**Background**

People who have lost a left hand below the elbow need a motor-driven myoelectric hand on a forearm tube for daily work: holding a glass, a jar or a bag. Clinics fit a cosmetic glove over it and make the socket, with two muscle sensors, for each wearer. The maker is a small precision machine shop.

**Goals**

- Pinch with 50 N and carry 1.5 kg.
- Open at least 95 mm between the gripping faces, and close from there within 1 s.
- Keep its grip with the power off. A fingertip push of no more than 20 N must let the wearer open it.
- Survive a 200 N push on the open fingertips.
- Let the other hand turn the wrist through at least 270°. The end of that travel must take 5 N m.
- Run 10 hours of busy use on a removable 7.4 V battery, at a mean draw of 1.2 W.

**Constraints**

- Mass: at most 1,000 g with battery, without glove and socket.
- Length: at most 370 mm from the socket face to the fingertips in any position. Width across the knuckles: at most 85 mm, for the glove.
- Socket interface: a ring with four M4 screws on a 64 mm circle and an open centre for the sensor leads.
- The forearm must withstand rain and splashes. Immersion is excluded. The glove keeps dirt off the hand.
- The wearer must never be connected to the mains.
- Volume: 200 a year. Cost aim: €2,500 for parts and assembly.
- There is no budget for moulds or press tools. One fitter builds and adjusts each hand with hand tools.

# The design

**What 50 N costs at the knuckles**

The pinch sets the drive, so I start there. The fingertip pad acts 86 mm from the knuckle axis. If the middle joint is driven too, it adds 1.15 × 40 mm, and an opposing thumb adds 0.57 × 59 mm. That makes 50 N × 166 mm = 8.3 N m, while the hand must still close in a second.

A motor in each finger would give an adaptive grip. But a pinch may land on one finger, so each motor must be able to make the full force. A 22 × 24 mm coreless motor that can do so weighs 46 g; five weigh 230 g before any gears, and need five bridges and reducers. One motor for all four fingers and the thumb suits both the 1,000 g and the €2,500.

The grip must hold without current. A worm gear would do that, but at about 35 % efficiency. Even geared down to the full 1 s, 18 mN m × 986 × 0.35 gives 6.2 N m, or 37 N at the pad. I take spur and planetary gears with a wrap-spring lock, which slips when the motor drives it and jams in its drum when the fingers push back.

Three planetary stages (sun 18, ring 48) give 49.3 to 1. Spur pairs of 14 to 50 and 12 to 56 bring it to 822. The board limits the motor to 2.7 A. It then gives 18 mN m, below the 21 at which it stalls, and the lock drags away 1.5: 16.5 mN m × 822 × 0.68 = 9.2 N m, or 56 N at the pad. A limit of 2.4 A would give 8.1 N m and miss the pinch by 1 N. At 48°/s the 40° stroke takes 0.83 s.

The drive lies across the palm, 54 mm long and parallel to the knuckles, so the last stages are plain spurs. In the forearm its shaft would have to pass the turning wrist, and turning the wrist would move the fingers.

**Opening wide on a short stroke**

With rigid fingers, a 39° swing back from rest opens the pads only 84 mm, even with the thumb drawn back. I let a link from a fixed rod beside the knuckle straighten each middle joint as the finger opens. The same swing then gives about 110 mm, with the thumb drawn back 21° by a bar from the sector gear.

The link crosses the finger and pushes on a pin about 7 mm from the joint. In the pinch it carries 50 N × 40 / 6.7 = 300 N, or 50 MPa on a 3 mm pin in a 2 mm link. Link and pin are therefore hardened.

A 6 mm hexagonal bar ties the four fingers together. Each finger clamps it in a slit ear, so there is no play and the joint can be undone with a key. The sector's fork drives this bar.

**When somebody forces it**

A hand with a lock needs an overload path. Only friction holds the last ring gear, between two bronze plates under a wave spring: 2 faces × 0.1 × 260 N × 11 mm = 0.57 N m. Three set screws adjust it to 0.55 N m, which is 11.5 N m at the knuckles under motor drive, 1.4 times the 50 N pinch and still above the 9.2 N m that the motor can give. Forcing the fingers slips it at 14.3 N m. One link can then push with 840 N, 140 MPa on its hardened pin; the bending of rod and shafts, and the lock's hold at 0.21 N m, must still be worked out.

Leaning on open fingers must not go through the gears. A flat of the cross bar lands on a horn of the left side plate. With 200 N square on the pads, the links add the middle joint's share here too, and 200 × (80 + 1.1 × 40) / 17.7 = 1,400 N reaches the horn. I estimate 270 MPa in its throat, which 6061-T6 would only just hold, with a yield of about 276. At the very tips the lever grows to about 150 mm, and the stress to 270 × 150 / 124 = 327 MPa. The left plate is therefore made of 7075-T6, which yields at about 500 MPa.

A level push at the tips, 154 mm above the wrist bearing, bends the wrist with 31 N m. The 330 N that presses the base down takes 7.6 of that at its 23 mm edge, so 25 N m for the pivot is on the safe side. I use a hollow 13 mm pivot in a long bronze bush, engaged over 13.4 mm: 6 × 25,000 / (13 × 13.4²) = 64 MPa. The stud itself sees about 118 MPa. Three disc springs press the base on an acetal washer, so the wrist slips at about 2 N m. A 4 mm pin in an arc groove stops it after 165° each way, which limits the twist in the motor leads. At 5 N m the pin takes 400 N, 45 MPa over its 2.2 mm of engagement.

For a flat battery, a sprung lever holds the lock drum by a notch. Pressing it frees the drum: 6.5 N/mm × 4 mm × 9.5 / 16 = 15.4 N, about 16 with the pivot's friction. Two cheeks 14 mm apart keep all but a fingertip off it.

**Packing the forearm**

Ten hours at 1.2 W is 12 Wh. A bought 7.4 V, 2 Ah pack holds 14.8. It unclips and charges in its own cradle, and the hand has no charging socket.

With the fingers straightest, the hand stands 183 + 55 + 47 + 51 = 336 mm high. A board placed end to end with battery and switch would add its 62 mm and break the 370 limit, so it stands behind the battery on a bent sheet chassis.

The tube is 55 mm across with a 1.5 mm wall, bonded into a foot that carries the socket's four M4 threads. O-rings seal the wrist ring and the bulkhead, foam gaskets the battery frame and switch panel, a silicone plug the motor leads and a gland the sensor leads.

The motor pair runs along a slot in the drive's neck, under the left plate and down the hollow stud. Every lead ends in a keyed plug, reached through the battery window.

**Making 200 a year without moulds**

Fingers and thumb are milled from 6061. All four outer segments are the same piece, and index and middle share an inner one. Side plates are 3 mm profiles with reamed holes. The right one is laser-cut; the left one is milled, since a laser can leave cracks in 7075-T6, and costs somewhat more. Tube, foot, wrist ring and drive housing are turned, then milled.

The acetal motor cap is turned and insulates the terminals. The switch panel is printed in ABS. The planets are hobbed in brass and run directly on steel dowels. The spur gears, which carry the highest tooth loads, are case-hardened.

The output shaft runs in 684 and 683 ball bearings. The pinion pushes with 0.6 N m / 4.2 mm = 140 N, of which the nearer bearing takes about 85. The slower countershaft runs in flanged bronze bushes.

**Building it and getting back in**

The reducer is stacked in the open on its end cover. The motor is screwed into the housing, which then slides over the stack. The drive goes into the left plate, and its cap goes on. Middle finger, sector with thumb, countershaft and index finger follow from the right, and the right plate closes the frame. Ring and little finger go on from the left.

The fitter sets the clutch with a key through the right plate, against a spring balance. The hand is then mounted on the wrist ring, the chassis hung below it, and the whole lowered into the tube. The bulkhead goes in through the foot.

In service, removing the battery frame gives access to the plugs and the two trimmers. With the wrist nut off, the hand comes away with its lead.

**Check against the brief**

- Pinch 50 N: to be tested. I calculate 9.2 N m / 166 mm = 56 N at the 2.7 A limit, with an assumed efficiency.
- Payload 1.5 kg: to be tested with the pinch. Hanging straight below the pads, 15 N over two pads at 50 N needs a friction of only 0.15.
- Opening: met, about 110 mm against 95. Closing: 0.83 s at steady speed; to be tested with the motor's run-up.
- Holding without power: to be tested, since the lock depends on friction in grease. Release: 16 N calculated; to be tested under a held grip, where tooth friction adds to it.
- 200 N on the fingertips: to be tested. With the push at the very tips I estimate 327 MPa in the horn, against a yield of about 500 for its 7075-T6.
- Wrist: met, 330° against 270°, and 5 N m puts 45 MPa on a stop of 6061-T6, which yields at about 276.
- Running time: met with a new pack, 14.8 / 1.2 = 12 h against 10; one that has lost 19 % must be replaced.
- Mass: met. I allotted 785 g; the pieces add up to an estimated 890 g, below the 1,000 allowed.
- Length 336 mm (limit 370), width 76 mm over the shaft end (limit 85): met. Socket interface: met, four M4 threads on 64 mm round a 52.6 mm opening.
- Splashes: to be tested. At the turning wrist only the pressed acetal washer keeps water out; if it leaks, a seal must be added there.
- Mains: met, since charging is off the arm.
- €2,500: not costed, and open until parts and fitting hours are priced. One motor, shared finger parts, cut plates and the absence of moulds serve it.
- One fitter with hand tools: not shown. The force to press in bushes and clinch nuts has to be worked out.

Some weaknesses remain. The pads meet while the palm is still about 30 mm open, so thin handles, a bag's too, are held by the pads only; the buyer has yet to say whether that will do. The thumb opposes the index finger, not the middle one. There is no encoder; motor current shows the ends of travel. A tenth of a millimetre of wear in the wrist takes away an eighth of its friction, and the nut must then be reset with fresh thread lock.

design.py (build123d, millimetres) builds the pieces and their assembly, and ends with product, the parts list, where each made piece names the folder of its shop programs. Its other words: bodies: what moves as one, the first standing still; joins: how the copies of a body hold; joints: a tree, each at 0 in the pose drawn; holds_by: the pair that keeps a setting, or hand, or load; stops: copies that meet at the end of a range; loops: pins that close a linkage; couples: gears, screws, belts and cables; springs: their two ends; cables: drawn only; order: each copy with the way it comes from, and how far; show: about six seconds of the product at work; planet: wheels on a carrier; yearly: how many are made in a year; spec: the ratings, loads, sizes and flows of such a product; drives: what moves each axis; tools: tool points with their payload; tolerances: datums, sizes and fits that matter, by piece. Part 1 of 3:

FILE: design.py
"""Single-motor myoelectric left hand on its forearm tube."""

from math import acos, asin, atan2, cos, degrees, radians, sin, sqrt, tan

from build123d import *


# Pieces of the hand are drawn in side view: X toward the palm, Y toward the fingertips, Z along the knuckles.
# A lean is measured from upright toward the palm. Names that end in _X are stations along the knuckles.


def polar(radius, lean):
    return Vector(radius * sin(radians(lean)), radius * cos(radians(lean)))


def lean_of(vector):
    return degrees(atan2(vector.X, vector.Y))


def leaned(vector, lean):
    return vector.rotate(Axis.Z, -lean)


# Fits
RUN = 0.04  # off the shaft of a running or slip fit
PRESS = 0.02  # on the outside of a bush
END_PLAY = 0.1
LEAD_IN = 0.3
BEARING_TIGHT, BEARING_FREE = 0.006, 0.02  # outer rings of ball bearings: pressed, and floating
DOWEL_TIGHT, DOWEL_FREE = -0.02, 0.03  # reamers for bought dowels
M2_CLEAR, M25_CLEAR, M3_CLEAR = 2.2, 2.7, 3.2
SUNK_HEAD = 2.24  # ISO 10642: head across, times the thread

# Forearm tube and foot
RIM = 183
TUBE_D, TUBE_WALL = 55, 1.5
TUBE_SEAT_D, TUBE_SEAT_L = 52.4, 14  # bored for the wrist ring
FOOT_D, FOOT_H, FOOT_LAND, FOOT_TOP_D, FOOT_LEDGE, FOOT_BOND = 78, 16, 3, 56.4, 5, 0.1
FOOT_BORE, MOUNT_PCD, MOUNT_HOLES, MOUNT_THREAD, MOUNT_DEPTH = 52.6, 64, 4, 4, 7.5  # the ring of the wearer's socket is screwed under the open foot
FOOT_POCKET_W, FOOT_POCKET_H, FOOT_POCKET_ARC = 6, 6, 60  # lightening pockets between those screws

# Bulkhead: shuts the tube, passes the electrodes' leads to the socket and steadies the chassis
BULKHEAD_D, BULKHEAD_TOP, BULKHEAD_H, BULKHEAD_FLOOR, BULKHEAD_BORE = 51.6, 18, 5.5, 3.5, 45
O_RING, O_GROOVE_D, O_GROOVE_W = (48, 2), 48.8, 2.5  # squeezed by a fifth
DRAIN_AT, DRAIN_D = (0, 20), 2
GLAND_AT, GLAND_THREAD, GLAND_PITCH, GLAND_SHANK, GLAND_AF, GLAND_H = (-16, 0), 8, 1, 5, 11, 14
ELECTRODE, ELECTRODE_AT, ELECTRODE_LEAD_D, ELECTRODE_LEAD_Z = (27, 18, 10), (4.5, 9.3), 1.5, 3.5  # the electrodes lie in the foot until they are set in the socket

# Friction wrist; heights from the rim
LIP_T, WRIST_H, SKIRT_BORE, RECESS_D, RECESS_H, WEB_T, HUB_L = 1, 14, 45, 47, 3.5, 6, 15
WRIST_SCREW_Z, WRIST_SCREW_ANGLES, WRIST_TAP_DEPTH = -6.5, (35, 90, 145), 6.5
WRIST_SEAL_Z, WRIST_GROOVE_D = -11, 49.2  # an O-ring shuts the tube below the screws
FRICTION_D, FRICTION_BORE, FRICTION_T = 46.6, 37, 1
STUD_D, STUD_PITCH, STUD_END, STUD_BORE, STUD_RELIEF = 12, 1.5, -31.5, 5, (9.8, -17.4, -19.9)  # pivot stud, M12 x 1.5 for the friction nut
MOTOR_LEAD_D, LEAD_PITCH, LEAD_SEAL_D, LEAD_SEAL_L, LEAD_SEAL_Z = 1.1, 1.9, 5.5, 6, -8  # silicone seal round the motor's leads, squeezed into the stud
LEAD_SLEEVE = (5.2, 4, LEAD_SEAL_Z - STUD_END)  # lines the stud below the seal, where the leads twist
PIVOT_D, WRIST_BUSH_D, THRUST_D, THRUST_T = 13, 15, 26, 1  # the stud's thread passes the bush without touching it
DISCS, DISC_D, DISC_BORE, DISC_T, DISC_H, DISC_LAND = 3, 25, 12.2, 0.7, 1.38, 0.4  # disc springs DIN 2093 C 25 in series, each pressed down from 1.6
WRIST_TURN, STOP_R, STOP_D, STOP_L, TRACK_W, TRACK_H = 165, 12.5, 4, 8, 4.4, 2.7

# Palm base; heights from the rim
BASE_D, BASE_TOP, BASE_GAP, BASE_SPIGOT_D, LUG_TOP, BOLT_Z = 54, 2.5, 0.3, 46, 9.5, 6.4
LEFT_LUG_T, LEFT_LUG_Y, LEFT_BOLT_Y = 2.5, 14.5, 17.4
RIGHT_LUG_T, RIGHT_LUG_Y, RIGHT_SCREW_YS = 4.5, 12.6, (-9, 2.5)
WIRE_WAY_W, WIRE_WAY_H = 3.2, 2.4
GUARD_GAP, GUARD_T, GUARD_Y = 14, 2, 18  # cheeks that keep all but a fingertip off the release lever

# Side plates and the axes that they carry
PLATE_T, LEFT_X, RIGHT_X = 3, -15.4, 23.5
KNUCKLE = Vector(-14.5, RIM + 54.8)
DRIVE = Vector(-3, RIM + 20.5)
THUMB = Vector(33, RIM + 56)
ANCHOR_ARM = polar(7.8, 85)  # fixed end of the finger links
ANCHOR = KNUCKLE + ANCHOR_ARM
PLATE_BOSS_R, ANCHOR_BOSS_R, PLATE_FOOT_R = 5.6, 4, 3
SADDLE, SADDLE_R = Vector(13, RIM + 81), 26
LEFT_FOOT_Y, RIGHT_FOOT_Y = 18.2, 10
HORN_FACE, HORN_W, HORN_R, HORN_THROAT_R, HORN_BACK_R, HORN_ROOT_R = (15.7, 19.8), 13, 1.5, 4, 8, 6  # the left plate's horn stops the cross bar with the hand wide open
EAR_NOTCH, EAR_NOTCH_R = Vector(0.6, RIM + 56), 3  # in the right plate, for the ear of the index finger

# Gear train, 822 to 1: module, teeth, profile shift
PRESSURE_ANGLE, BACKLASH = 20, 0.06
STAGE_M, SUN_Z, PLANET_Z, RING_Z, PLANETS = 0.4, 18, 15, 48, 3
SPUR_M, PINION_Z, WHEEL_Z, SPUR_SHIFT = 0.6, 14, 50, 0.3
FINAL_M, COUNTER_Z, SECTOR_Z, FINAL_SHIFT = 0.8, 12, 56, 0.35
STAGE_RATIO = 1 + RING_Z / SUN_Z
ORBIT_R = STAGE_M * (SUN_Z + PLANET_Z) / 2
SPUR_CENTRES, FINAL_CENTRES = SPUR_M * (PINION_Z + WHEEL_Z) / 2, FINAL_M * (COUNTER_Z + SECTOR_Z) / 2
SPAN = DRIVE - KNUCKLE
COUNTER = KNUCKLE + polar(FINAL_CENTRES, lean_of(SPAN) - degrees(acos((FINAL_CENTRES**2 + SPAN.length**2 - SPUR_CENTRES**2) / (2 * FINAL_CENTRES * SPAN.length))))

# Drive housing and ribbed cap
HOUSING_LEAN = lean_of(-SPAN)
CAP_X, NECK_END_X, NECK_X, FLANGE_X, BARREL_X, BARREL_END_X = -35.6, -31.5, -24.2, -12.3, -7.6, 18.7
CAP_D, CAP_WALL, CAP_CROWN, CAP_THREAD, CAP_PITCH = 32.4, 2.3, ((12, 0), (24, 0.7), (29.6, 1.8), (31.8, 3.6), (32.4, 5.5)), 27, 1
CAP_RIBS, FLUTE_D, FLUTE_DEPTH = 30, 5, 0.3
NECK_D, FLANGE_D, BARREL_D = 28, 32, 26
RELIEF_W, RELIEF_DEPTH = 2, 0.75
FLAT_W, FLAT_DEPTH = 5.5, 0.5  # lets the sector pass
WIRE_SLOT_END_X = -18

# Motor, reducer and lock
MOTOR_D, MOTOR_L, MOTOR_PILOT_D, MOTOR_PCD, MOTOR_SHAFT_D, MOTOR_ROOM_D, TERMINAL_AT = 22, 24, 10, 16, 3, 22.4, (0.9, -6)
WALL_X, WALL_T, SHIM_T, SHIM_D, SHIM_BORE = -7, 2, 0.3, 22.2, 8.6
GEAR_W, CARRIER_D, CARRIER_T, PLANET_PIN_D, GEAR_LEAD_IN = 2.5, 17.8, 1.5, 2.5, 0.2
INPUT_RING_D, OUTPUT_RING_D, OUTPUT_RING_L, RING_ADDENDUM = 22.5, 24, 2.7, 0.3
RING_SCREW_L, RING_HOLE_D = 2.5, 2.1  # the tip of an M2 screw keys the input ring, between its two stages
CLUTCH_SPRING, CLUTCH_WASHER = (23.8, 18.8, 1.5), (23.8, 12.4, 0.8)  # outside, bore, fitted height
CLUTCH_KEY_LEANS, CLUTCH_KEY_R, CLUTCH_KEYWAY_D, PRESSURE_BORE = (30, 150, 270), 11, 3, 18.6
ADJUSTER_LEANS, ADJUSTER_R, ADJUSTER_L, ADJUSTER_ACCESS_D = (90, 210, 330), 10, 3, 2  # three M2 set screws load the clutch spring
DRUM_L, DRUM_BORE, NOTCHES, NOTCH_W, NOTCH_DEPTH, NOTCH_R = 4.5, 16, 6, 2.6, 1.8, 0.8
LOCK_WIRE, LOCK_PITCH, LOCK_COILS, LOCK_PRELOAD, TANG_BEND_R, TANG_Y, TANG_END = 0.7, 0.75, 5, 0.9, 1.1, 1.6, 4
DOG_R, DOG_HEEL, LOCK_HUB_D, LOCK_PILOT_D, LOCK_LUG_END, LOCK_SHIM_T, LOCK_SHIM_BORE = 0.7, 3, 6, 2, 6.8, 0.5, 15
LUG_PLAY, LOCK_SLACK = 0.45, 4.5  # mm between lug and tang, and degrees between tang and dog, on each side
INPUT_RING_X = WALL_X + WALL_T + SHIM_T
STAGE_PITCH = GEAR_W + CARRIER_T + 2 * END_PLAY
STUB_L = GEAR_W + END_PLAY  # the end of a sun's stub takes the thrust of the next carrier
LOCK_X = INPUT_RING_X + 2 * STAGE_PITCH + END_PLAY
DRUM_X = LOCK_X + LOCK_SHIM_T + END_PLAY
CLUTCH_X = DRUM_X + DRUM_L + END_PLAY
OUTPUT_RING_X = CLUTCH_X + LOCK_SHIM_T
LOCK_L = OUTPUT_RING_X - LOCK_X
LOCK_END_X = CLUTCH_X + 2 * END_PLAY  # dogs and lug reach into the clutch plate, so they cover both tangs wherever the train floats
STAGE_XS = (INPUT_RING_X + END_PLAY, INPUT_RING_X + END_PLAY + STAGE_PITCH, OUTPUT_RING_X + END_PLAY)
CARRIER_XS = [x + GEAR_W + END_PLAY for x in STAGE_XS]
RING_SCREW_X = CARRIER_XS[0] + CARRIER_T / 2
COIL_R = (DRUM_BORE - LOCK_WIRE) / 2
TANG_BEND = Vector(sqrt((COIL_R - TANG_BEND_R) ** 2 - (TANG_Y + TANG_BEND_R) ** 2), TANG_Y + TANG_BEND_R)

# End cover, output shaft and spur stages
INNER_BEARING, OUTER_BEARING = (4, 9, 4, 5.6), (3, 7, 3, 4.3)  # 684 and 683: bore, outside, width, inner ring
BEARING_X, COVER_BOSS_X, COVER_BOSS_D, COVER_X, COVER_HOLE_D, COVER_SCREW_X, COVER_SCREW_LEANS = 14.1, 14.3, 12, 15.2, 7, 16.8, (60, 180)
PRESSURE_X = OUTPUT_RING_X + OUTPUT_RING_L
CLUTCH_WASHER_X = PRESSURE_X + LOCK_SHIM_T + CLUTCH_SPRING[2]
POST_D, POST_R, POST_LEANS, POST_SEAT = 5, 9.3, (-60, 147), 1
SHOULDER_D, PINION_X, PINION_W, PINION_AF = 5.4, 19.7, 3.4, 3.2
COUNTER_D, JOURNAL_D, JOURNAL_BUSH_D, JOURNAL_FLANGE, COUNTER_PINION_W = 6, 4, 6, (7.5, 0.5), 5
JOURNAL_BUSH_L = PLATE_T + JOURNAL_FLANGE[1]
WHEEL_HUB_X, WHEEL_X, WHEEL_W, WHEEL_HUB_D, WHEEL_AF, WHEEL_MOUTH_D, HUB_ROOT = 17.3, 20.3, 2.5, 9, 5, 5.4, 0.8
WHEEL_HOLES, WHEEL_HOLE_D, WHEEL_HOLE_R = 6, 6, 9.3
SECTOR_X, SECTOR_T, SECTOR_TEETH, SECTOR_HUB_R = 2, 4, (4, 14), 6.5
FORK_SPREAD, FORK_CORNER_R, FORK_ROOT_R = 17, 2, 1.6  # the fork that drives the cross bar
SECTOR_HOLE, SECTOR_HOLE_D, ROD_SLOT_W = polar(15, 152), 6, 4.6

# Release lever on the palm side; its outline is drawn from its pivot
LEVER = Vector(8.5, RIM + BOLT_Z)
LEVER_X, LEVER_T, LEVER_PIN_D, LEVER_PIN_L, LEVER_SWING, WINDOW_D = DRUM_X + DRUM_L / 2, 2, 3, 20, 9, 4.1
TOOTH_H, LEVER_SPRING_AT, LEVER_SEAT, LEVER_HEEL_AT, LEVER_PAD, KEEL_WAY = 2.3, 9.5, 0.6, 16, (16.5, 2.6), (4, 14, 1.5)
SPRING_D, SPRING_WIRE, SPRING_COILS, SPRING_FREE, SPRING_POCKET_D, SPRING_FLOOR = 5.6, 0.8, 5, 11.2, 6, -1.7  # 10 N on the pad start the lever, 16 N free the drum
SPRING_FITTED = BOLT_Z + LEVER_SEAT - SPRING_FLOOR

# Fingers: station of the middle plane, knuckle to middle joint
FINGERS = {"little": (-39, 29), "ring": (-22, 41), "middle": (-4.5, 47), "index": (18.5, 47)}
FINGER_LEAN, MIDDLE_BEND = 17, 37  # as the hand stands, 1 degree short of the pinch
GRIP_RANGE, WIND_UP = (-39, 1), 3  # the thumb stops the fingers, and from there the pads open about 110 mm; the drive has room to wind up in the pinch
SHAFT_D, BUSH_D, BUSH_L, LUG_W, LUG_R, LUG_BACK, LUG_BACK_R = 5, 7, 4, 4.5, 4.6, Vector(-1.1, -1), 5.4
INNER_W, INNER_CHAMFER, INNER_ROOT, ROOT_CORNER, JOINT_OFFSET, JOINT_R, JOINT_PALM = 12.6, 3, 6.1, 3, 3.5, 10.4, 4
CROSS_AT, CROSS_AF, CROSS_FIT, EAR_R, EAR_BLEND_R = Vector(11.3, 13.6), 6, 0.04, 5.3, 6  # hexagonal cross bar and its ears
PINCH_AT, PINCH_LUG, PINCH_CORNER_R, PINCH_ROOT_R, PINCH_SLIT, PINCH_SCREW_L = 5.6, 8.4, 0.4, 3.2, 0.8, 10  # an M2.5 screw draws each slit ear shut
CHANNEL_W, CHANNEL_ROOF, CHANNEL_R, CHANNEL_START, ROOF_END, JOINT_GAP, CLEVIS_W, CLEVIS_LEAN = 2.3, 1.5, 25, 23.5, 5.2, 0.3, 6.2, 41
OUTER_W, OUTER_CHAMFER, TONGUE_W, TONGUE_BOSS_R, OUTER_WAIST = 11, 2.3, 6, 3.8, 2
MIDDLE_L, TIP_L, TIP_BEND, CREASE_R, WAIST_R, TIP_R, TIP_W, NOSE, PAD_SLOPE, PAD_FACE = 32, 20, 20, 4, 6, 3, 9.4, 4.2, 40, 13
PIN_D, JOINT_PIN_L, JOINT_BUSH_D, JOINT_BUSH_L = 2.5, 12, 4, 6.1  # the bush keeps the tongue off the cheeks
CRANK = polar(7, -124)  # the link's pin, from the middle joint
LINK_T, LINK_W, LINK_EYE_RS, LINK_KNEE, LINK_PIN_D = 2, 3.2, (2.9, 2.4), (7, 1), 3
LINK_SLOT_W, LINK_SLOT_LEAN, LINK_SLOT_BACK = 2.7, 160, 9.8  # a blind slot in the tongue, whose two walls hold the link's pin
LINK_SLOT_STEPS = ((-4, 3.2), (2.2, 1.6), (3.8, -0.9))  # its floor steps round the joint's bush: start and height, from the joint
RIB_W, RIB_L, RIB_H, RIB_AT = 5, 27, 0.5, 16.5  # raised strip on the back of the middle phalanx
PAD_W, PAD_L, PAD_T, PAD_AT = 8, 10.5, 1.5, 6.5
ANCHOR_D, ANCHOR_END_D, ANCHOR_EYE_R = 4, 3, 3.2
TIE_T, TIE_R, NUT_END, STUD_PLAIN, STUD_NECK = 2, 4.6, 6.8, 1.6, (2.3, 1.1)
SLEEVE_D, CROSS_COLLAR_D, CROSS_COLLAR_BORE, CROSS_COLLAR_W = 9.2, 10, 7, 3.6
COLLAR_R, COLLAR_CROWN_R, COLLAR_DROP, COLLAR_CORNER_R = 5.8, 5.2, 7.5, 2

# Thumb, drawn from its pivot as it stands
THUMB_X, THUMB_W, THUMB_CHAMFER, THUMB_BOSS_R, THUMB_RECESS_R = 8.35, 14.6, 2.5, 6, 5.5
THUMB_PAD, THUMB_PAD_LEAN, THUMB_NOSE_AT = Vector(11.3, 63.2), 37, 7.5
THUMB_PAD_W = 13.8  # behind the index finger the pad runs on, so that it meets all of that finger's pad
THUMB_POCKET, THUMB_POCKET_R, THUMB_POCKET_H = (Vector(5, 11), Vector(16.4, 36)), 3.2, 12
THUMB_BACK, THUMB_CROOK, THUMB_BEND_R, THUMB_HOOK_R = Vector(27, 44), Vector(12.5, 41), 20, 2  # hollow, so that its pad hooks over a glass
TAIL, TAIL_R, TAIL_T = polar(19, 200), 3.6, 6
BAR_PIN = polar(10.5, 40)  # on the sector, from the knuckle
BAR_T, BAR_W, BAR_EYE_R, BAR_BORE, BAR_PIN_D, BAR_HEAD = 2, 3, 3.4, 4, 3, (5.4, 0.8)

# Chassis and board in the tube
SHEET_T, SHEET_BEND_R, SPINE_Y, SPINE_W, SPINE_HIP, SPINE_SHOULDER = 1.5, 1.5, -11, 44, 56, 150
SPINE_WINDOWS = {90: (26, 42), 134: (22, 16)}  # height: size
SOLE_W, SOLE_END, SOLE_SCREW_YS = 18, 11, (-3, 6)  # its lower end is bent over and screwed to the bulkhead
EAR_XS, EAR_END, EAR_SCREW = (13.4, 19.2), 8.7, (16.3, 5)
STANDOFF_D, BOARD_STANDOFF = 4.2, 4
BOARD, BOARD_Z, BOARD_HOLES, BOARD_CORNER_R = (40, 62, 1.6), 90, (32, 54), 2
PLUGS = {"battery": (-5, -26), "switch": (6.5, -26), "motor": (0, 26.5), "electrodes": (-16, -11)}
TRIMMERS = {"force": (-15, 5.8), "level": (-8.6, 5.8)}

# Clip-in battery on the palm side; with its frame off, the board's plugs and trimmers are reached through its window
PACK, PACK_Y, PACK_PLAY = (37, 19, 68), 20.7, 0.2
BAY_Z, BAY_WINDOW, BAY_FLANGE, BAY_WALL, BAY_SCREWS = 115, (41, 75), (46, 100), 1.5, 90
LATCH_W, LATCH_T, LATCH_CATCH = 12, 1.5, 1.4

# Switch panel on the palm side; like the battery frame it lies on a foam gasket, and its lands seat on the heads of two rivet nuts
PANEL, PANEL_Z, PANEL_PROUD, PANEL_RIM, PANEL_WINDOW, PANEL_CORNER_R, PANEL_SCREWS = (23, 46, 4.4), 41, 3, 3.9, (16, 24), 3, 38
GASKET_T, GASKET_GAP, GASKET_W, LAND_D, PANEL_HOLE_D = 1.5, 1, 2.5, 6.6, 3.4
RIVET_NUT_D, RIVET_NUT_L, RIVET_NUT_HEAD, RIVET_NUT_BULGE, RIVET_NUT_THREAD = 5, 10.5, (7, 0.8), (6.6, 2.4), (2.4, 9)  # M3, closed end, as set
SPOT_D, SPOT_DEPTH = 8, 0.3
CLINCH = (6.3, 1.5, 4.2, 0.9)  # nut across, high, shank across, long
SWITCH_SCREWS, SWITCH_TRAVEL, SLIDER = 19, 3, (3.6, 3.6, 6.5)
SWITCH_PLATE, SWITCH_BODY = (7.2, 23, 1.2), (7.2, 14, 7)

# Stations that follow from the above
LUG_XS = {name: (x - LUG_W / 2, x + LUG_W / 2) for name, (x, _) in FINGERS.items()}
INSIDE_X = LEFT_X + PLATE_T
SHAFT_X = LUG_XS["little"][0] - END_PLAY
CROSS_XS = (FINGERS["little"][0] - INNER_W / 2, FINGERS["index"][0] + INNER_W / 2)
CROSS = leaned(CROSS_AT, FINGER_LEAN)
BACK = JOINT_OFFSET - JOINT_R
CREASE = Vector(-JOINT_R, MIDDLE_L)
TIP = CREASE + polar(TIP_L, TIP_BEND)
TIP_NOSE = TIP + polar(NOSE, TIP_BEND + 90)
PAD_LEAN = TIP_BEND + 180 - PAD_SLOPE
WEB_Z = RIM - RECESS_H - WEB_T
HUB_Z = RIM - RECESS_H - HUB_L
NUT_Z = HUB_Z - THRUST_T - DISCS * DISC_H
PACK_Z = BAY_Z - BAY_WINDOW[1] / 2 + BAY_WALL + 2 * PACK_PLAY
SPOT_Y = TUBE_D / 2 - SPOT_DEPTH
LAND_Y = SPOT_Y + RIVET_NUT_HEAD[1]
BOARD_PLANE = Plane((0, 0, BOARD_Z), x_dir=(1, 0, 0), z_dir=(0, 1, 0))


# Sketches

def belt(*wheels):
    """The face inside a belt laid anticlockwise round (centre, radius) pairs; a negative radius is a hollow, 0 a corner."""
    wheels = [(Vector(centre), radius) for centre, radius in wheels]
    runs = []
    for (a, ra), (b, rb) in zip(wheels, wheels[1:] + wheels[:1]):
        out = lean_of(b - a) + 90 + degrees(asin((rb - ra) / (b - a).length))
        runs.append((a + polar(ra, out), b + polar(rb, out), out))
    edges = []
    for (centre, radius), (_, arrive, before), (leave, end, after) in zip(wheels, runs[-1:] + runs, runs):
        if radius:
            wrap = -((before - after) % 360) if radius > 0 else (after - before) % 360
            edges.append(Edge.make_three_point_arc(arrive, centre + polar(radius, before + wrap / 2), leave))
        edges.append(Edge.make_line(leave, end))
    return Face(Wire(edges))


def outline(*corners):
    """The face inside anticlockwise (point, fillet radius) corners."""
    points, wheels = [Vector(point) for point, _ in corners], []
    for before, here, after, (_, radius) in zip(points[-1:] + points, points, points[1:] + points[:1], corners):
        a, b = (before - here).normalized(), (after - here).normalized()
        centre = here + (a + b).normalized() * (radius / sin(radians(a.get_angle(b)) / 2))
        wheels.append((centre, radius if b.cross(a).Z > 0 else -radius))
    return belt(*wheels)


def half_section(*corners):
    """The section of a turned piece through (diameter, z) corners; a third figure is the corner's chamfer."""
    points, cut = [Vector(corner[0] / 2, 0, corner[1]) for corner in corners], []
    for before, here, after, corner in zip(points[-1:] + points, points, points[1:] + points[:1], corners):
        cut += [here + (other - here).normalized() * corner[2] for other in (before, after)] if len(corner) > 2 else [here]
    return Face(Wire.make_polygon(cut))


def teeth(module, count, shift=0.0, backlash=BACKLASH, addendum=None, dedendum=None):
    """An involute gear with a tooth on +X."""
    pitch_r = module * count / 2
    base_r = pitch_r * cos(radians(PRESSURE_ANGLE))
    tip_r = pitch_r + (addendum or module * (1 + shift))
    root_r = pitch_r - (dedendum or module * (1.25 - shift))
    involute = lambda r: degrees(tan(acos(base_r / r)) - acos(base_r / r))
    at_base = 90 / count + degrees((shift * module * tan(radians(PRESSURE_ANGLE)) - backlash / 2) / pitch_r) + involute(pitch_r)
    start_r, edges = max(base_r, root_r), []
    for k in range(count):
        middle = 90 - 360 * k / count
        flank = lambda r, hand, middle=middle: polar(r, middle + hand * (at_base - involute(max(r, base_r))))
        for hand in (1, -1):
            edges.append(Edge.make_three_point_arc(*(flank(r, hand) for r in (start_r, 0.6 * start_r + 0.4 * tip_r, tip_r))))
            if root_r < base_r:
                edges.append(Edge.make_line(flank(root_r, hand), flank(base_r, hand)))
        edges.append(Edge.make_three_point_arc(flank(tip_r, 1), polar(tip_r, middle), flank(tip_r, -1)))
        edges.append(Edge.make_three_point_arc(flank(root_r, -1), polar(root_r, middle - 180 / count), flank(root_r, 1, middle - 360 / count)))
    return Face(Wire(edges))


def tip_diameter(module, count, shift=0.0):
    return module * (count + 2 + 2 * shift)


def ring_teeth():
    """The room inside a ring gear, with a gap on +X."""
    return teeth(STAGE_M, RING_Z, backlash=-BACKLASH, addendum=1.25 * STAGE_M, dedendum=RING_ADDENDUM)


def hexagon(flats, lean=90):
    """With a corner at that lean."""
    with BuildSketch() as sketch:
        RegularPolygon(flats / 2, 6, major_radius=False, rotation=90 - lean)
    return sketch.sketch.face()


def arc_slot(radius, first, last, width, pin):
    """A slot about the origin whose ends meet that pin at these two leans."""
    spare = degrees((width - pin) / 2 / radius)
    with BuildSketch() as sketch:
        with BuildLine():
            arc = CenterArc((0, 0), radius, 90 - last + spare, last - first - 2 * spare)
        SlotArc(arc.edge(), width)
    return sketch.sketch.face()


def raised(face, z):
    return face.moved(Location((0, 0, z)))


def radial(diameter, angle, z):
    """The plane that touches a cylinder about Z at that angle from +X, facing outward."""
    out = polar(1, 90 - angle)
    return Plane(out * (diameter / 2) + Vector(0, 0, z), x_dir=(0, 0, 1), z_dir=out)


def flat_faces_edges(part):
    faces = part.faces().sort_by(Axis.Z)
    return faces[0].edges() + faces[-1].edges()


UP = (Align.CENTER, Align.CENTER, Align.MIN)
DOWN = (Align.CENTER, Align.CENTER, Align.MAX)


def sleeve(outside, bore, length, edge=0.2):
    with BuildPart() as part:
        revolve(half_section((bore, 0, edge), (outside, 0, edge), (outside, length, edge), (bore, length, edge)), Axis.Z)
    return part.part


def flanged_bush(outside, bore, length, flange_d, flange_t, edge):
    """Its flange bears at z = 0."""
    with BuildPart() as part:
        revolve(half_section((bore, -flange_t, 0.2), (flange_d, -flange_t), (flange_d, 0), (outside, 0), (outside, length, edge), (bore, length, edge)), Axis.Z)
    return part.part


def washer(outside, bore, thickness):
    with BuildPart() as part:
        with BuildSketch():
            Circle(outside / 2)
            Circle(bore / 2, mode=Mode.SUBTRACT)
        extrude(amount=thickness)
    return part.part


# Forearm

WINDOWS = {"switch panel": (PANEL_Z, PANEL_WINDOW), "battery": (BAY_Z, BAY_WINDOW)}
PANEL_NUT_ZS = [z + way * pitch / 2 for z, pitch in ((PANEL_Z, PANEL_SCREWS), (BAY_Z, BAY_SCREWS)) for way in (-1, 1)]


def make_forearm_tube():
    bore, top = TUBE_D - 2 * TUBE_WALL, RIM - LIP_T
    with BuildPart() as part:
        revolve(half_section((bore, FOOT_LEDGE, 0.5), (TUBE_D, FOOT_LEDGE, LEAD_IN), (TUBE_D, top), (TUBE_SEAT_D, top, LEAD_IN), (TUBE_SEAT_D, top - TUBE_SEAT_L), (bore, top - TUBE_SEAT_L)), Axis.Z)
        for z, (width, length) in WINDOWS.values():
            with BuildSketch(radial(TUBE_D, 90, z)):
                RectangleRounded(length, width, PANEL_CORNER_R)
            extrude(amount=-TUBE_D / 2, mode=Mode.SUBTRACT)
        with Locations(*(radial(TUBE_D, 90, z) for z in PANEL_NUT_ZS)):
            CounterBoreHole(RIVET_NUT_D / 2, SPOT_D / 2, SPOT_DEPTH, 2 * TUBE_WALL)
        with Locations(*(radial(TUBE_D, angle, RIM + WRIST_SCREW_Z) for angle in WRIST_SCREW_ANGLES)):
            Hole(M25_CLEAR / 2, 2 * TUBE_WALL)
    return part.part


def gasket(window):
    """Lies on the tube round a window, at its free thickness. Z runs out from the axis of the tube."""
    width, length = window
    with BuildPart() as part:
        with BuildSketch():
            RectangleRounded(width + 2 * GASKET_W, length + 2 * GASKET_W, PANEL_CORNER_R + GASKET_W)
            RectangleRounded(width, length, PANEL_CORNER_R, mode=Mode.SUBTRACT)
        extrude(amount=TUBE_D)
        Cylinder(TUBE_D / 2 + GASKET_T, 2 * length, rotation=(90, 0, 0), mode=Mode.INTERSECT)
        Cylinder(TUBE_D / 2, 2 * length, rotation=(90, 0, 0), mode=Mode.SUBTRACT)
    return part.part


def make_panel_gasket():
    return gasket(PANEL_WINDOW)


MOUNT_PLACES = [polar(MOUNT_PCD / 2, 360 * (k + 0.5) / MOUNT_HOLES) for k in range(MOUNT_HOLES)]


def foot_pocket():
    return arc_slot(MOUNT_PCD / 2, -FOOT_POCKET_ARC / 2, FOOT_POCKET_ARC / 2, FOOT_POCKET_W, FOOT_POCKET_W)


def make_foot():
    seat = TUBE_D + FOOT_BOND
    with BuildPart() as part:
        revolve(half_section((FOOT_BORE, 0, 0.6), (FOOT_D, 0, 0.6), (FOOT_D, FOOT_LAND), (FOOT_TOP_D, FOOT_H), (seat, FOOT_H, LEAD_IN), (seat, FOOT_LEDGE), (FOOT_BORE, FOOT_LEDGE)), Axis.Z)
        with Locations(*MOUNT_PLACES):
            Cylinder(MOUNT_THREAD / 2, MOUNT_DEPTH, align=UP, mode=Mode.SUBTRACT)
        with BuildSketch():
            with PolarLocations(0, MOUNT_HOLES):
                add(foot_pocket())
        extrude(amount=FOOT_POCKET_H, mode=Mode.SUBTRACT)
    return part.part


def ring_groove(outside, root, z):
    """Corners of an O-ring's groove at that height, from above."""
    upper, lower = z + O_GROOVE_W / 2, z - O_GROOVE_W / 2
    return [(outside, upper), (root, upper), (root, lower), (outside, lower)]


def make_bulkhead():
    """Its top lies at z = 0."""
    groove = ring_groove(BULKHEAD_D, O_GROOVE_D, -BULKHEAD_H / 2)
    with BuildPart() as part:
        revolve(half_section((0, 0), (BULKHEAD_D, 0, 0.5), *groove, (BULKHEAD_D, -BULKHEAD_H, LEAD_IN),
                             (BULKHEAD_BORE, -BULKHEAD_H), (BULKHEAD_BORE, -BULKHEAD_FLOOR), (0, -BULKHEAD_FLOOR)), Axis.Z)
        with Locations(GLAND_AT):
            Hole(GLAND_THREAD / 2)
        with Locations(DRAIN_AT):
            Hole(DRAIN_D / 2)
        with Locations(*((0, y) for y in SOLE_SCREW_YS)):
            Hole(PANEL_HOLE_D / 2)
    return part.part


def spine_holes():
    """Clinch holes for the board's standoffs, as (x, z)."""
    return [(i * BOARD_HOLES[0] / 2, BOARD_Z + j * BOARD_HOLES[1] / 2) for i in (-1, 1) for j in (-1, 1)]


def spine_outline(bottom, top):
    """The chassis seen from the back of the hand, with its leg and its two arms reaching to these heights."""
    half = [((SOLE_W / 2, bottom), 0), ((SOLE_W / 2, BULKHEAD_TOP + 9), 6), ((SPINE_W / 2, SPINE_HIP), 6), ((SPINE_W / 2, SPINE_SHOULDER - 6), 2), ((EAR_XS[1], SPINE_SHOULDER), 2),
            ((EAR_XS[1], top), 0), ((EAR_XS[0], top), 0), ((EAR_XS[0], SPINE_SHOULDER), 3)]
    with BuildSketch() as sketch:
        add(outline(*half, *(((-x, z), radius) for (x, z), radius in reversed(half))))
        for z, window in SPINE_WINDOWS.items():
            with Locations((0, z)):
                RectangleRounded(*window, 4, mode=Mode.SUBTRACT)
    return sketch.sketch.face()


def chassis_flange(z, end, way):
    """The section of a bend and the flange after it, whose outer face lies at that height and looks up (1) or down (-1)."""
    outside_r = SHEET_BEND_R + SHEET_T
    bend_y = SPINE_Y + outside_r
    with BuildSketch() as sketch:
        with Locations((bend_y, z - way * outside_r)):
            Circle(outside_r)
            Circle(SHEET_BEND_R, mode=Mode.SUBTRACT)
        with Locations((bend_y, z - way * outside_r / 2)):
            Rectangle(outside_r, outside_r, align=(Align.MAX, Align.CENTER), mode=Mode.INTERSECT)
        with Locations((bend_y, z - way * SHEET_T / 2)):
            Rectangle(end - bend_y, SHEET_T, align=(Align.MIN, Align.CENTER))
    return sketch.sketch.face()


def make_chassis():
    """Held at both ends: by its arms under the wrist ring, and by its sole on the bulkhead."""
    outside_r = SHEET_BEND_R + SHEET_T
    with BuildPart() as part:
        with BuildSketch(Plane.XZ.offset(-SPINE_Y)):
            add(spine_outline(BULKHEAD_TOP + outside_r, WEB_Z - outside_r))
            with Locations(*spine_holes()):
                Circle(STANDOFF_D / 2, mode=Mode.SUBTRACT)
        extrude(amount=-SHEET_T)
        with BuildSketch(Plane.YZ.offset(EAR_XS[0]), Plane.YZ.offset(-EAR_XS[1])):
            add(chassis_flange(WEB_Z, EAR_END, 1))
        extrude(amount=EAR_XS[1] - EAR_XS[0])
        with BuildSketch(Plane.YZ):
            add(chassis_flange(BULKHEAD_TOP, SOLE_END, -1))
        extrude(amount=SOLE_W / 2, both=True)
        with Locations(*((way * EAR_SCREW[0], EAR_SCREW[1], WEB_Z) for way in (-1, 1))):
            Hole(M25_CLEAR / 2, SHEET_T)
        with Locations(*((0, y, BULKHEAD_TOP + SHEET_T) for y in SOLE_SCREW_YS)):
            Hole(CLINCH[2] / 2, SHEET_T)
    return part.part


def make_switch_panel():
    """Its outer face lies at z = 0."""
    axis = -PANEL_PROUD - TUBE_D / 2
    with BuildPart() as part:
        with BuildSketch():
            RectangleRounded(*PANEL[:2], 4)
        extrude(amount=-PANEL_RIM)
        with Locations((0, 0, axis)):
            Cylinder(TUBE_D / 2 + GASKET_GAP, 2 * PANEL[1], rotation=(90, 0, 0), mode=Mode.SUBTRACT)
        with BuildSketch():
            RectangleRounded(PANEL_WINDOW[0] - 0.6, PANEL_WINDOW[1] - 0.6, PANEL_CORNER_R)
        extrude(amount=-PANEL[2])
        with GridLocations(0, PANEL_SCREWS, 1, 2):
            Cylinder(LAND_D / 2, -axis - LAND_Y, align=DOWN)
            Hole(PANEL_HOLE_D / 2)
        with BuildSketch():
            Rectangle(SLIDER[0] + 0.8, SLIDER[1] + SWITCH_TRAVEL + 0.8)
        extrude(amount=-PANEL[2], mode=Mode.SUBTRACT)
        with GridLocations(0, SWITCH_SCREWS, 1, 2):
            CounterSinkHole(2.4 / 2, 2 * SUNK_HEAD / 2, counter_sink_angle=90)
    return part.part


def make_control_board():
    with BuildPart() as part:
        with BuildSketch():
            RectangleRounded(*BOARD[:2], BOARD_CORNER_R)
            with GridLocations(*BOARD_HOLES, 2, 2):
                Circle(M3_CLEAR / 2, mode=Mode.SUBTRACT)
        extrude(amount=BOARD[2])
    return part.part


# Wrist; z = 0 is the rim

def stop_track():
    """The arc in which the stop pin runs; the land between its ends lies on -Y."""
    return arc_slot(STOP_R, -WRIST_TURN, WRIST_TURN, TRACK_W, STOP_D)


def make_wrist_ring():
    """Its hub holds the stud over one diameter: leaning on the fingertips with 200 N puts under 65 MPa on the bush."""
    spigot, web, hub = TUBE_SEAT_D - 2 * RUN, WEB_Z - RIM, HUB_Z - RIM
    groove = ring_groove(spigot, WRIST_GROOVE_D, WRIST_SEAL_Z)
    with BuildPart() as part:
        revolve(half_section((RECESS_D, 0, LEAD_IN), (TUBE_D, 0, 0.5), (TUBE_D, -LIP_T), (spigot, -LIP_T), *groove, (spigot, -WRIST_H, 0.5), (SKIRT_BORE, -WRIST_H),
                             (SKIRT_BORE, web), (THRUST_D, web), (THRUST_D, hub, LEAD_IN), (WRIST_BUSH_D, hub, LEAD_IN), (WRIST_BUSH_D, -RECESS_H), (RECESS_D, -RECESS_H)), Axis.Z)
        extrude(raised(stop_track(), -RECESS_H), TRACK_H, dir=(0, 0, -1), mode=Mode.SUBTRACT)
        with Locations(*((way * EAR_SCREW[0], EAR_SCREW[1], -RECESS_H) for way in (-1, 1))):
            Hole(2.5 / 2, WEB_T)
        with Locations(*(radial(spigot, angle, WRIST_SCREW_Z) for angle in WRIST_SCREW_ANGLES)):
            Hole(2.5 / 2, WRIST_TAP_DEPTH)
    return part.part


def make_wrist_bush():
    """Reamed over size, since pressing it in closes its bore by 0.02."""
    return flanged_bush(WRIST_BUSH_D + 1.5 * PRESS, PIVOT_D + DOWEL_FREE, HUB_L - 0.2, THRUST_D, THRUST_T, LEAD_IN)


def make_friction_washer():
    return washer(FRICTION_D, FRICTION_BORE, FRICTION_T)


def base_lugs():
    with BuildSketch() as sketch:
        with Locations((LEFT_X, 0)):
            Rectangle(LEFT_LUG_T, BASE_D, align=(Align.MAX, Align.CENTER))
        Rectangle(BASE_D, 2 * LEFT_LUG_Y, mode=Mode.SUBTRACT)
        with Locations((RIGHT_X, 0)):
            Rectangle(RIGHT_LUG_T, 2 * RIGHT_LUG_Y, align=(Align.MAX, Align.CENTER))
        with Locations((LEVER_X, GUARD_Y)), GridLocations(GUARD_GAP + GUARD_T, 0, 2, 1):
            Rectangle(GUARD_T, BASE_D, align=(Align.CENTER, Align.MIN))
        Circle(BASE_D / 2, mode=Mode.INTERSECT)
    return sketch.sketch


def wire_way():
    with BuildSketch() as sketch:
        SlotCenterPoint((NECK_X / 2 + 1, 0), (0, 0), WIRE_WAY_W)
    return sketch.sketch.face()


def keel_way():
    """Guides the release lever."""
    with BuildSketch() as sketch:
        SlotCenterPoint((LEVER_X, (KEEL_WAY[0] + KEEL_WAY[1]) / 2), (LEVER_X, KEEL_WAY[1] - 1), LEVER_T + 0.3)
    return sketch.sketch.face()


def make_palm_base():
    under, (relief_d, relief_top, relief_end) = FRICTION_T - RECESS_H, STUD_RELIEF
    with BuildPart() as part:
        revolve(half_section((STUD_BORE, BASE_TOP), (BASE_D, BASE_TOP), (BASE_D, BASE_GAP), (BASE_SPIGOT_D, BASE_GAP), (BASE_SPIGOT_D, under, LEAD_IN), (PIVOT_D - RUN, under),
                             (PIVOT_D - RUN, relief_top), (relief_d, relief_top), (relief_d, relief_end), (STUD_D, relief_end), (STUD_D, STUD_END, 1), (STUD_BORE, STUD_END, 0.5)), Axis.Z)
        extrude(raised(base_lugs(), BASE_TOP), LUG_TOP - BASE_TOP)
        extrude(raised(wire_way(), BASE_TOP), WIRE_WAY_H, dir=(0, 0, -1), mode=Mode.SUBTRACT)
        extrude(raised(keel_way(), BASE_TOP), KEEL_WAY[2], dir=(0, 0, -1), mode=Mode.SUBTRACT)
        with Locations((LEVER_X, LEVER.X + LEVER_SPRING_AT, BASE_TOP)):
            Hole(SPRING_POCKET_D / 2, BASE_TOP - SPRING_FLOOR)
        with Locations((0, STOP_R, BASE_TOP)):
            Hole((STOP_D + DOWEL_TIGHT) / 2)
        with BuildSketch(Plane.YZ.offset(LEFT_X)):
            with Locations(*((way * LEFT_BOLT_Y, BOLT_Z) for way in (-1, 1))):
                Circle(M25_CLEAR / 2)
        extrude(amount=-LEFT_LUG_T, mode=Mode.SUBTRACT)
        with BuildSketch(Plane.YZ.offset(RIGHT_X)):
            with Locations(*((y, BOLT_Z) for y in RIGHT_SCREW_YS)):
                Circle(2.5 / 2)
            with Locations((LEVER.X, BOLT_Z)):
                Circle((LEVER_PIN_D + DOWEL_TIGHT) / 2)
        extrude(amount=-RIGHT_LUG_T, mode=Mode.SUBTRACT)
    return part.part


# Frame

def plate_outline(foot_y, *crest):
    """crest: what its top edge runs round, from the thumb's boss to the back of the hand."""
    foot_z = RIM + BASE_TOP + PLATE_FOOT_R
    return belt(((-foot_y, foot_z), PLATE_FOOT_R), ((foot_y, foot_z), PLATE_FOOT_R), (THUMB, PLATE_BOSS_R), *crest)


def stop_horn():
    """A flat of the cross bar lands squarely on its face, so a push on the open fingers goes into the frame and not into the gears."""
    low, high = HORN_FACE
    rounds = [((HORN_THROAT_R, low), -HORN_THROAT_R), ((-HORN_R, high), HORN_R), ((HORN_BACK_R - HORN_W, high + HORN_R - HORN_BACK_R), HORN_BACK_R)]
    return [(KNUCKLE + leaned(Vector(x - CROSS_AF / 2, y), lean_of(CROSS) + GRIP_RANGE[0]), radius) for (x, y), radius in rounds]


def plate_windows():
    """Lightening windows ahead of and behind the countershaft."""
    return [belt((THUMB + Vector(-12, -10), 3), (THUMB + Vector(-15, -19), 2.5), (THUMB + Vector(-7, -10.5), 2.5)), belt((KNUCKLE + Vector(3, -12), 2.5), (KNUCKLE + Vector(12, -9), 2.5))]


LEFT_PLATE_HOLES = {"knuckle": (KNUCKLE, SHAFT_D), "anchor": (ANCHOR, ANCHOR_D), "thumb": (THUMB, 3), "counter": (COUNTER, JOURNAL_BUSH_D), "drive": (DRIVE, NECK_D)}
RIGHT_PLATE_HOLES = {"knuckle": (KNUCKLE, 3), "anchor": (ANCHOR, ANCHOR_END_D), "thumb": (THUMB, 3), "counter": (COUNTER, JOURNAL_BUSH_D), "drive": (DRIVE, OUTER_BEARING[1] + BEARING_FREE)}
LEFT_BOLTS = [Vector(way * LEFT_BOLT_Y, RIM + BOLT_Z) for way in (-1, 1)]
RIGHT_SCREWS = [Vector(y, RIM + BOLT_Z) for y in RIGHT_SCREW_YS]
POSTS = [polar(POST_R, lean) for lean in POST_LEANS]
ADJUSTERS = [polar(ADJUSTER_R, lean) for lean in ADJUSTER_LEANS]


def side_plate(face, holes):
    with BuildPart() as part:
        extrude(face, PLATE_T, dir=(0, 0, 1))
        for window in plate_windows():
            extrude(window, PLATE_T, dir=(0, 0, 1), mode=Mode.SUBTRACT)
        for centre, diameter in holes.values():
            with Locations(centre):
                Hole(diameter / 2)
    return part.part


def make_left_plate():
    with BuildPart() as part:
        add(side_plate(plate_outline(LEFT_FOOT_Y, (SADDLE, -SADDLE_R), (KNUCKLE + CROSS, -HORN_ROOT_R), *stop_horn()), LEFT_PLATE_HOLES))
        for centre, diameter in zip(LEFT_BOLTS, (M25_CLEAR, 2.5)):
            with Locations(centre):
                Hole(diameter / 2)
        chamfer(part.faces().sort_by(Axis.Z)[-1].edges().filter_by(lambda e: e.is_closed and e.radius > 1.4), LEAD_IN)
    return part.part


def make_right_plate():
    with BuildPart() as part:
        add(side_plate(plate_outline(RIGHT_FOOT_Y, (SADDLE, -SADDLE_R), (EAR_NOTCH, -EAR_NOTCH_R), (ANCHOR, ANCHOR_BOSS_R), (KNUCKLE, PLATE_BOSS_R)), RIGHT_PLATE_HOLES))
        with Locations(*(DRIVE + post for post in POSTS)):
            Hole(M25_CLEAR / 2)
            Cylinder(POST_D / 2, POST_SEAT, align=UP, mode=Mode.SUBTRACT)
        chamfer(part.faces().sort_by(Axis.Z)[0].edges().filter_by(lambda e: e.is_closed), LEAD_IN)
        with Locations(*(screw + Vector(0, 0, PLATE_T) for screw in RIGHT_SCREWS)):
            CounterSinkHole(M25_CLEAR / 2, 2.5 * SUNK_HEAD / 2, counter_sink_angle=90)
        with Locations(*(DRIVE + adjuster for adjuster in ADJUSTERS)):  # a key reaches the clutch's screws
            Hole(ADJUSTER_ACCESS_D / 2)
    return part.part


def threaded_end(shoulder, way):
    """Corners of an M3 stud that passes through a side plate, from its shoulder outward."""
    neck_d, neck_w = STUD_NECK
    steps = [(SHAFT_D - RUN, 0, LEAD_IN / 2), (3 - RUN, 0), (3 - RUN, STUD_PLAIN), (neck_d, STUD_PLAIN), (neck_d, STUD_PLAIN + neck_w), (3, STUD_PLAIN + neck_w), (3, NUT_END, 0.4), (0, NUT_END)]
    return [(d, shoulder + way * z, *edge) for d, z, *edge in steps]


TIE_TAP_DEPTH = 7.5


def make_knuckle_shaft():
    with BuildPart() as part:
        revolve(half_section((0, SHAFT_X), (SHAFT_D - RUN, SHAFT_X, LEAD_IN), *threaded_end(RIGHT_X, 1)), Axis.Z)
        with Locations((0, 0, SHAFT_X)):
            Cylinder(2.5 / 2, TIE_TAP_DEPTH, align=UP, mode=Mode.SUBTRACT)
    return part.part


def make_thumb_shaft():
    with BuildPart() as part:
        revolve(half_section(*reversed(threaded_end(INSIDE_X, -1)), *threaded_end(RIGHT_X, 1)), Axis.Z)
    return part.part


def make_anchor_rod():
    """Hardened: when the clutch slips, one link can push on it with 840 N. Its overhung end is pressed into the tie plate."""
    tight, free, body, first, last = ANCHOR_END_D + PRESS, ANCHOR_END_D - RUN, ANCHOR_D - RUN, SHAFT_X, RIGHT_X - END_PLAY
    with BuildPart() as part:
        revolve(half_section((0, first - TIE_T), (tight, first - TIE_T, LEAD_IN), (tight, first), (body, first), (body, last), (free, last), (free, last + TIE_T, LEAD_IN), (0, last + TIE_T)), Axis.Z)
    return part.part


def make_tie_plate():
    """Keeps the little finger on the knuckle shaft, and the anchor rod in the frame. Its outer face lies at z = 0."""
    with BuildPart() as part:
        extrude(belt(((0, 0), TIE_R), (ANCHOR_ARM, ANCHOR_EYE_R)), TIE_T, dir=(0, 0, 1))
        with Locations(ANCHOR_ARM):
            Hole(ANCHOR_END_D / 2)
        with Locations(Rot(180, 0, 0)):
            CounterSinkHole(M25_CLEAR / 2, 2.5 * SUNK_HEAD / 2, counter_sink_angle=90)
    return part.part


COLLAR_W = LUG_XS["middle"][0] - END_PLAY - INSIDE_X


def make_anchor_collar():
    """Locks the knuckle shaft against the left plate and props the anchor rod."""
    corner = Vector(COLLAR_CORNER_R - COLLAR_R, COLLAR_CORNER_R - COLLAR_DROP)
    with BuildPart() as part:
        extrude(belt(((COLLAR_CROWN_R - COLLAR_R, 0), COLLAR_CROWN_R), (corner, COLLAR_CORNER_R), ((2, corner.Y), COLLAR_CORNER_R), (ANCHOR_ARM, ANCHOR_EYE_R)), COLLAR_W, dir=(0, 0, 1))
        Hole(SHAFT_D / 2)
        with Locations(ANCHOR_ARM):
            Hole(ANCHOR_D / 2)
        chamfer(flat_faces_edges(part).filter_by(lambda e: e.is_closed), LEAD_IN)
        with BuildSketch(radial(2 * COLLAR_R, 180, COLLAR_W / 2)):
            Circle(2.5 / 2)
        extrude(amount=-COLLAR_R, mode=Mode.SUBTRACT)
    return part.part


def between(left, right):
    return right - left - 2 * END_PLAY


SLEEVE_L = between(LUG_XS["little"][1], LUG_XS["ring"][0])
SHORT_SPACER_L = between(LUG_XS["middle"][1], SECTOR_X)
LONG_SPACER_L = between(SECTOR_X + SECTOR_T, LUG_XS["index"][0])
END_SPACER_L = between(LUG_XS["index"][1], RIGHT_X)
LOOSE_BORE = SHAFT_D + 0.1


def make_brass_sleeve():
    return sleeve(SLEEVE_D, LOOSE_BORE, SLEEVE_L)


def make_tie_block():
    """Its two long bores keep the overhung anchor rod and knuckle shaft parallel, so that the push of the little link cancels the pull of its finger."""
    with BuildPart() as part:
        extrude(belt(((0, 0), SLEEVE_D / 2), (ANCHOR_ARM, ANCHOR_EYE_R)), SLEEVE_L, dir=(0, 0, 1))  # the eye for the rod
        Hole(SHAFT_D / 2)
        with Locations(ANCHOR_ARM):
            Hole(ANCHOR_D / 2)
        chamfer(part.edges().filter_by(lambda e: e.is_closed and e.radius < ANCHOR_EYE_R), LEAD_IN)
    return part.part


def make_short_spacer():
    return sleeve(SLEEVE_D, LOOSE_BORE, SHORT_SPACER_L)


def make_long_spacer():
    return sleeve(SLEEVE_D, LOOSE_BORE, LONG_SPACER_L)

def make_end_spacer():
    return sleeve(SLEEVE_D, LOOSE_BORE, END_SPACER_L)


def make_knuckle_bush():
    return sleeve(BUSH_D + PRESS, SHAFT_D, BUSH_L)


def make_journal_bush():
    return flanged_bush(JOURNAL_BUSH_D + PRESS, JOURNAL_D, PLATE_T, *JOURNAL_FLANGE, 0.2)


def make_joint_bush():
    return sleeve(JOINT_BUSH_D + PRESS, PIN_D + DOWEL_FREE, JOINT_BUSH_L)


# Drive; z is the station along the knuckles for housing, cap, end cover, countershaft and wheel; the other pieces have their own zero

def housing_angle(lean):
    """The angle from the housing's own +X of a lean in the hand."""
    return 90 - lean + HOUSING_LEAN


KEYWAYS = [polar(CLUTCH_KEY_R, lean - HOUSING_LEAN) for lean in CLUTCH_KEY_LEANS]


def make_drive_housing():
    """The reducer slides in as one stack, and comes out again with the end cover."""
    root, wall_end = CAP_THREAD - 2 * RELIEF_DEPTH, WALL_X + WALL_T
    outside = [(CAP_THREAD, NECK_END_X, 0.6), (CAP_THREAD, NECK_X - RELIEF_W), (root, NECK_X - RELIEF_W), (root, NECK_X), (NECK_D - RUN, NECK_X, LEAD_IN), (NECK_D - RUN, FLANGE_X),
               (FLANGE_D, FLANGE_X, LEAD_IN), (FLANGE_D, BARREL_X, 0.5), (BARREL_D, BARREL_X), (BARREL_D, BARREL_END_X)]
    inside = [(OUTPUT_RING_D, BARREL_END_X, LEAD_IN), (OUTPUT_RING_D, CLUTCH_X), (INPUT_RING_D, CLUTCH_X, GEAR_LEAD_IN), (INPUT_RING_D, wall_end),
              (MOTOR_PILOT_D, wall_end), (MOTOR_PILOT_D, WALL_X, LEAD_IN), (MOTOR_ROOM_D, WALL_X), (MOTOR_ROOM_D, NECK_END_X, LEAD_IN)]
    with BuildPart() as part:
        revolve(half_section(*outside, *inside), Axis.Z)
        with Locations((0, 0, wall_end)), GridLocations(MOTOR_PCD, 0, 2, 1):
            CounterSinkHole(M2_CLEAR / 2, 2 * SUNK_HEAD / 2, WALL_T, 90)
        with Locations(*(keyway + Vector(0, 0, BARREL_END_X) for keyway in KEYWAYS)):
            Hole(CLUTCH_KEYWAY_D / 2, BARREL_END_X - CLUTCH_X)
        with Locations(radial(BARREL_D, 90, SECTOR_X + SECTOR_T / 2)):
            Box(FLAT_W, BARREL_D, 2 * FLAT_DEPTH, mode=Mode.SUBTRACT)
        with BuildSketch(radial(NECK_D, 270, NECK_END_X)):
            SlotCenterToCenter(2 * (WIRE_SLOT_END_X - NECK_END_X), WIRE_WAY_W)
        extrude(amount=-4, mode=Mode.SUBTRACT)
        with Locations(radial(BARREL_D, housing_angle(90), LEVER_X)):
            Hole(WINDOW_D / 2, 3)
        with Locations(radial(BARREL_D, housing_angle(90), RING_SCREW_X)):
            Hole(2 / 2, 3)
        with Locations(*(radial(BARREL_D, housing_angle(lean), COVER_SCREW_X) for lean in COVER_SCREW_LEANS)):
            Hole(M2_CLEAR / 2, 3)
    return part.part


def make_motor_cap():
    floor, relief = CAP_X + CAP_WALL, CAP_THREAD + 0.3
    with BuildPart() as part:
        revolve(half_section((0, CAP_X), *((d, CAP_X + drop) for d, drop in CAP_CROWN), (CAP_D, NECK_X, 0.4), (CAP_THREAD, NECK_X), (CAP_THREAD, floor + RELIEF_W),
                             (relief, floor + RELIEF_W), (relief, floor), (0, floor)), Axis.Z)
        with BuildSketch(Plane.XY.offset(CAP_X)):
            with PolarLocations((CAP_D + FLUTE_D) / 2 - FLUTE_DEPTH, CAP_RIBS):
                Circle(FLUTE_D / 2)
        extrude(amount=NECK_X - CAP_X, mode=Mode.SUBTRACT)
    return part.part


COVER_TAP_DEPTH, POST_TAP_DEPTH = 5, 6.5


def make_end_cover():
    spigot, bore, seat, post_end = OUTPUT_RING_D - RUN, INNER_BEARING[1] - BEARING_TIGHT, BEARING_X + INNER_BEARING[2], RIGHT_X + POST_SEAT
    with BuildPart() as part:
        revolve(half_section((bore, COVER_BOSS_X, LEAD_IN), (COVER_BOSS_D, COVER_BOSS_X, LEAD_IN), (COVER_BOSS_D, COVER_X), (spigot, COVER_X, LEAD_IN), (spigot, BARREL_END_X),
                             (COVER_HOLE_D, BARREL_END_X), (COVER_HOLE_D, seat), (bore, seat)), Axis.Z)
        with BuildSketch(Plane.XY.offset(BARREL_END_X)):
            with Locations(*POSTS):
                Circle((POST_D - RUN) / 2)
        extrude(amount=post_end - BARREL_END_X)
        chamfer(part.edges().group_by(Axis.Z)[-1], LEAD_IN)
        with Locations(*(post + Vector(0, 0, post_end) for post in POSTS)):
            Hole(2.5 / 2, POST_TAP_DEPTH)
        with Locations(*(radial(spigot, 90 - lean, COVER_SCREW_X) for lean in COVER_SCREW_LEANS)):
            Hole(2 / 2, COVER_TAP_DEPTH)
        with Locations(*ADJUSTERS):
            Hole(2 / 2)
    return part.part


def make_thrust_shim():
    return washer(SHIM_D, SHIM_BORE, SHIM_T)


def make_lock_shim():
    """With the clutch plate, it keeps the lock spring in its drum."""
    return washer(INPUT_RING_D - END_PLAY, LOCK_SHIM_BORE, LOCK_SHIM_T)


def keyed_plate(bore):
    """A friction plate of the clutch; its lobes lie in the housing's keyways, so only the ring gear slips."""
    with BuildPart() as part:
        with BuildSketch():
            Circle(OUTPUT_RING_D / 2 - END_PLAY)
            with Locations(*(polar(CLUTCH_KEY_R, lean) for lean in CLUTCH_KEY_LEANS)):
                Circle(CLUTCH_KEYWAY_D / 2 - END_PLAY)
            Circle(bore / 2, mode=Mode.SUBTRACT)
        extrude(amount=LOCK_SHIM_T)
    return part.part


def make_clutch_plate():
    return keyed_plate(LOCK_SHIM_BORE)


def make_pressure_plate():
    return keyed_plate(PRESSURE_BORE)


def make_clutch_washer():
    """Spreads the push of the three set screws over the wave spring."""
    return washer(*CLUTCH_WASHER)


def ring_gear(diameter, length):
    outside = diameter - RUN
    with BuildPart() as part:
        revolve(half_section((0, 0), (outside, 0, LEAD_IN), (outside, length, LEAD_IN), (0, length)), Axis.Z)
        extrude(ring_teeth(), length, dir=(0, 0, 1), mode=Mode.SUBTRACT)
    return part.part


RING_HOLE = radial(INPUT_RING_D, 0, RING_SCREW_X - INPUT_RING_X)


def make_input_ring_gear():
    with BuildPart() as part:
        add(ring_gear(INPUT_RING_D, LOCK_X - INPUT_RING_X))
        with Locations(RING_HOLE):
            Hole(RING_HOLE_D / 2, 3)
    return part.part


def make_output_ring_gear():
    """Also the overload clutch: hardened and ground, it lies between two bronze plates under a wave spring. Each hand is set to slip at 0.55 N m, 1.4 times the pinch,
    which is 11.5 N m at the knuckles when the motor runs into a stop, and 14.3 N m when the fingers are forced. The screws reach that for any friction from 0.06 to 0.16."""
    return ring_gear(OUTPUT_RING_D, OUTPUT_RING_L)


def stage_gear(count, bore):
    with BuildPart() as part:
        extrude(teeth(STAGE_M, count), GEAR_W, dir=(0, 0, 1))
        clear, edge = tip_diameter(STAGE_M, count) + 2 * END_PLAY, GEAR_LEAD_IN + END_PLAY
        revolve(half_section((bore, 0, GEAR_LEAD_IN), (clear, 0, edge), (clear, GEAR_W, edge), (bore, GEAR_W, GEAR_LEAD_IN)), Axis.Z, mode=Mode.INTERSECT)
    return part.part


def make_sun_gear():
    return stage_gear(SUN_Z, MOTOR_SHAFT_D + DOWEL_TIGHT)


def make_planet_gear():
    return stage_gear(PLANET_Z, PLANET_PIN_D + DOWEL_FREE)


PLANET_PLACES = [polar(ORBIT_R, 90 - 360 * k / PLANETS) for k in range(PLANETS)]


def carrier(*beyond):
    """A planet carrier whose disc stands on z = 0, with these corners beyond it."""
    with BuildPart() as part:
        revolve(half_section((0, 0), (CARRIER_D, 0), (CARRIER_D, CARRIER_T), *beyond), Axis.Z)
        with Locations(*PLANET_PLACES):
            Hole((PLANET_PIN_D + DOWEL_TIGHT) / 2)
    return part.part


def sun_stub(z):
    return [(MOTOR_SHAFT_D, z), (MOTOR_SHAFT_D, z + STUB_L, 0.2), (0, z + STUB_L)]


def make_planet_carrier():
    return carrier(*sun_stub(CARRIER_T))
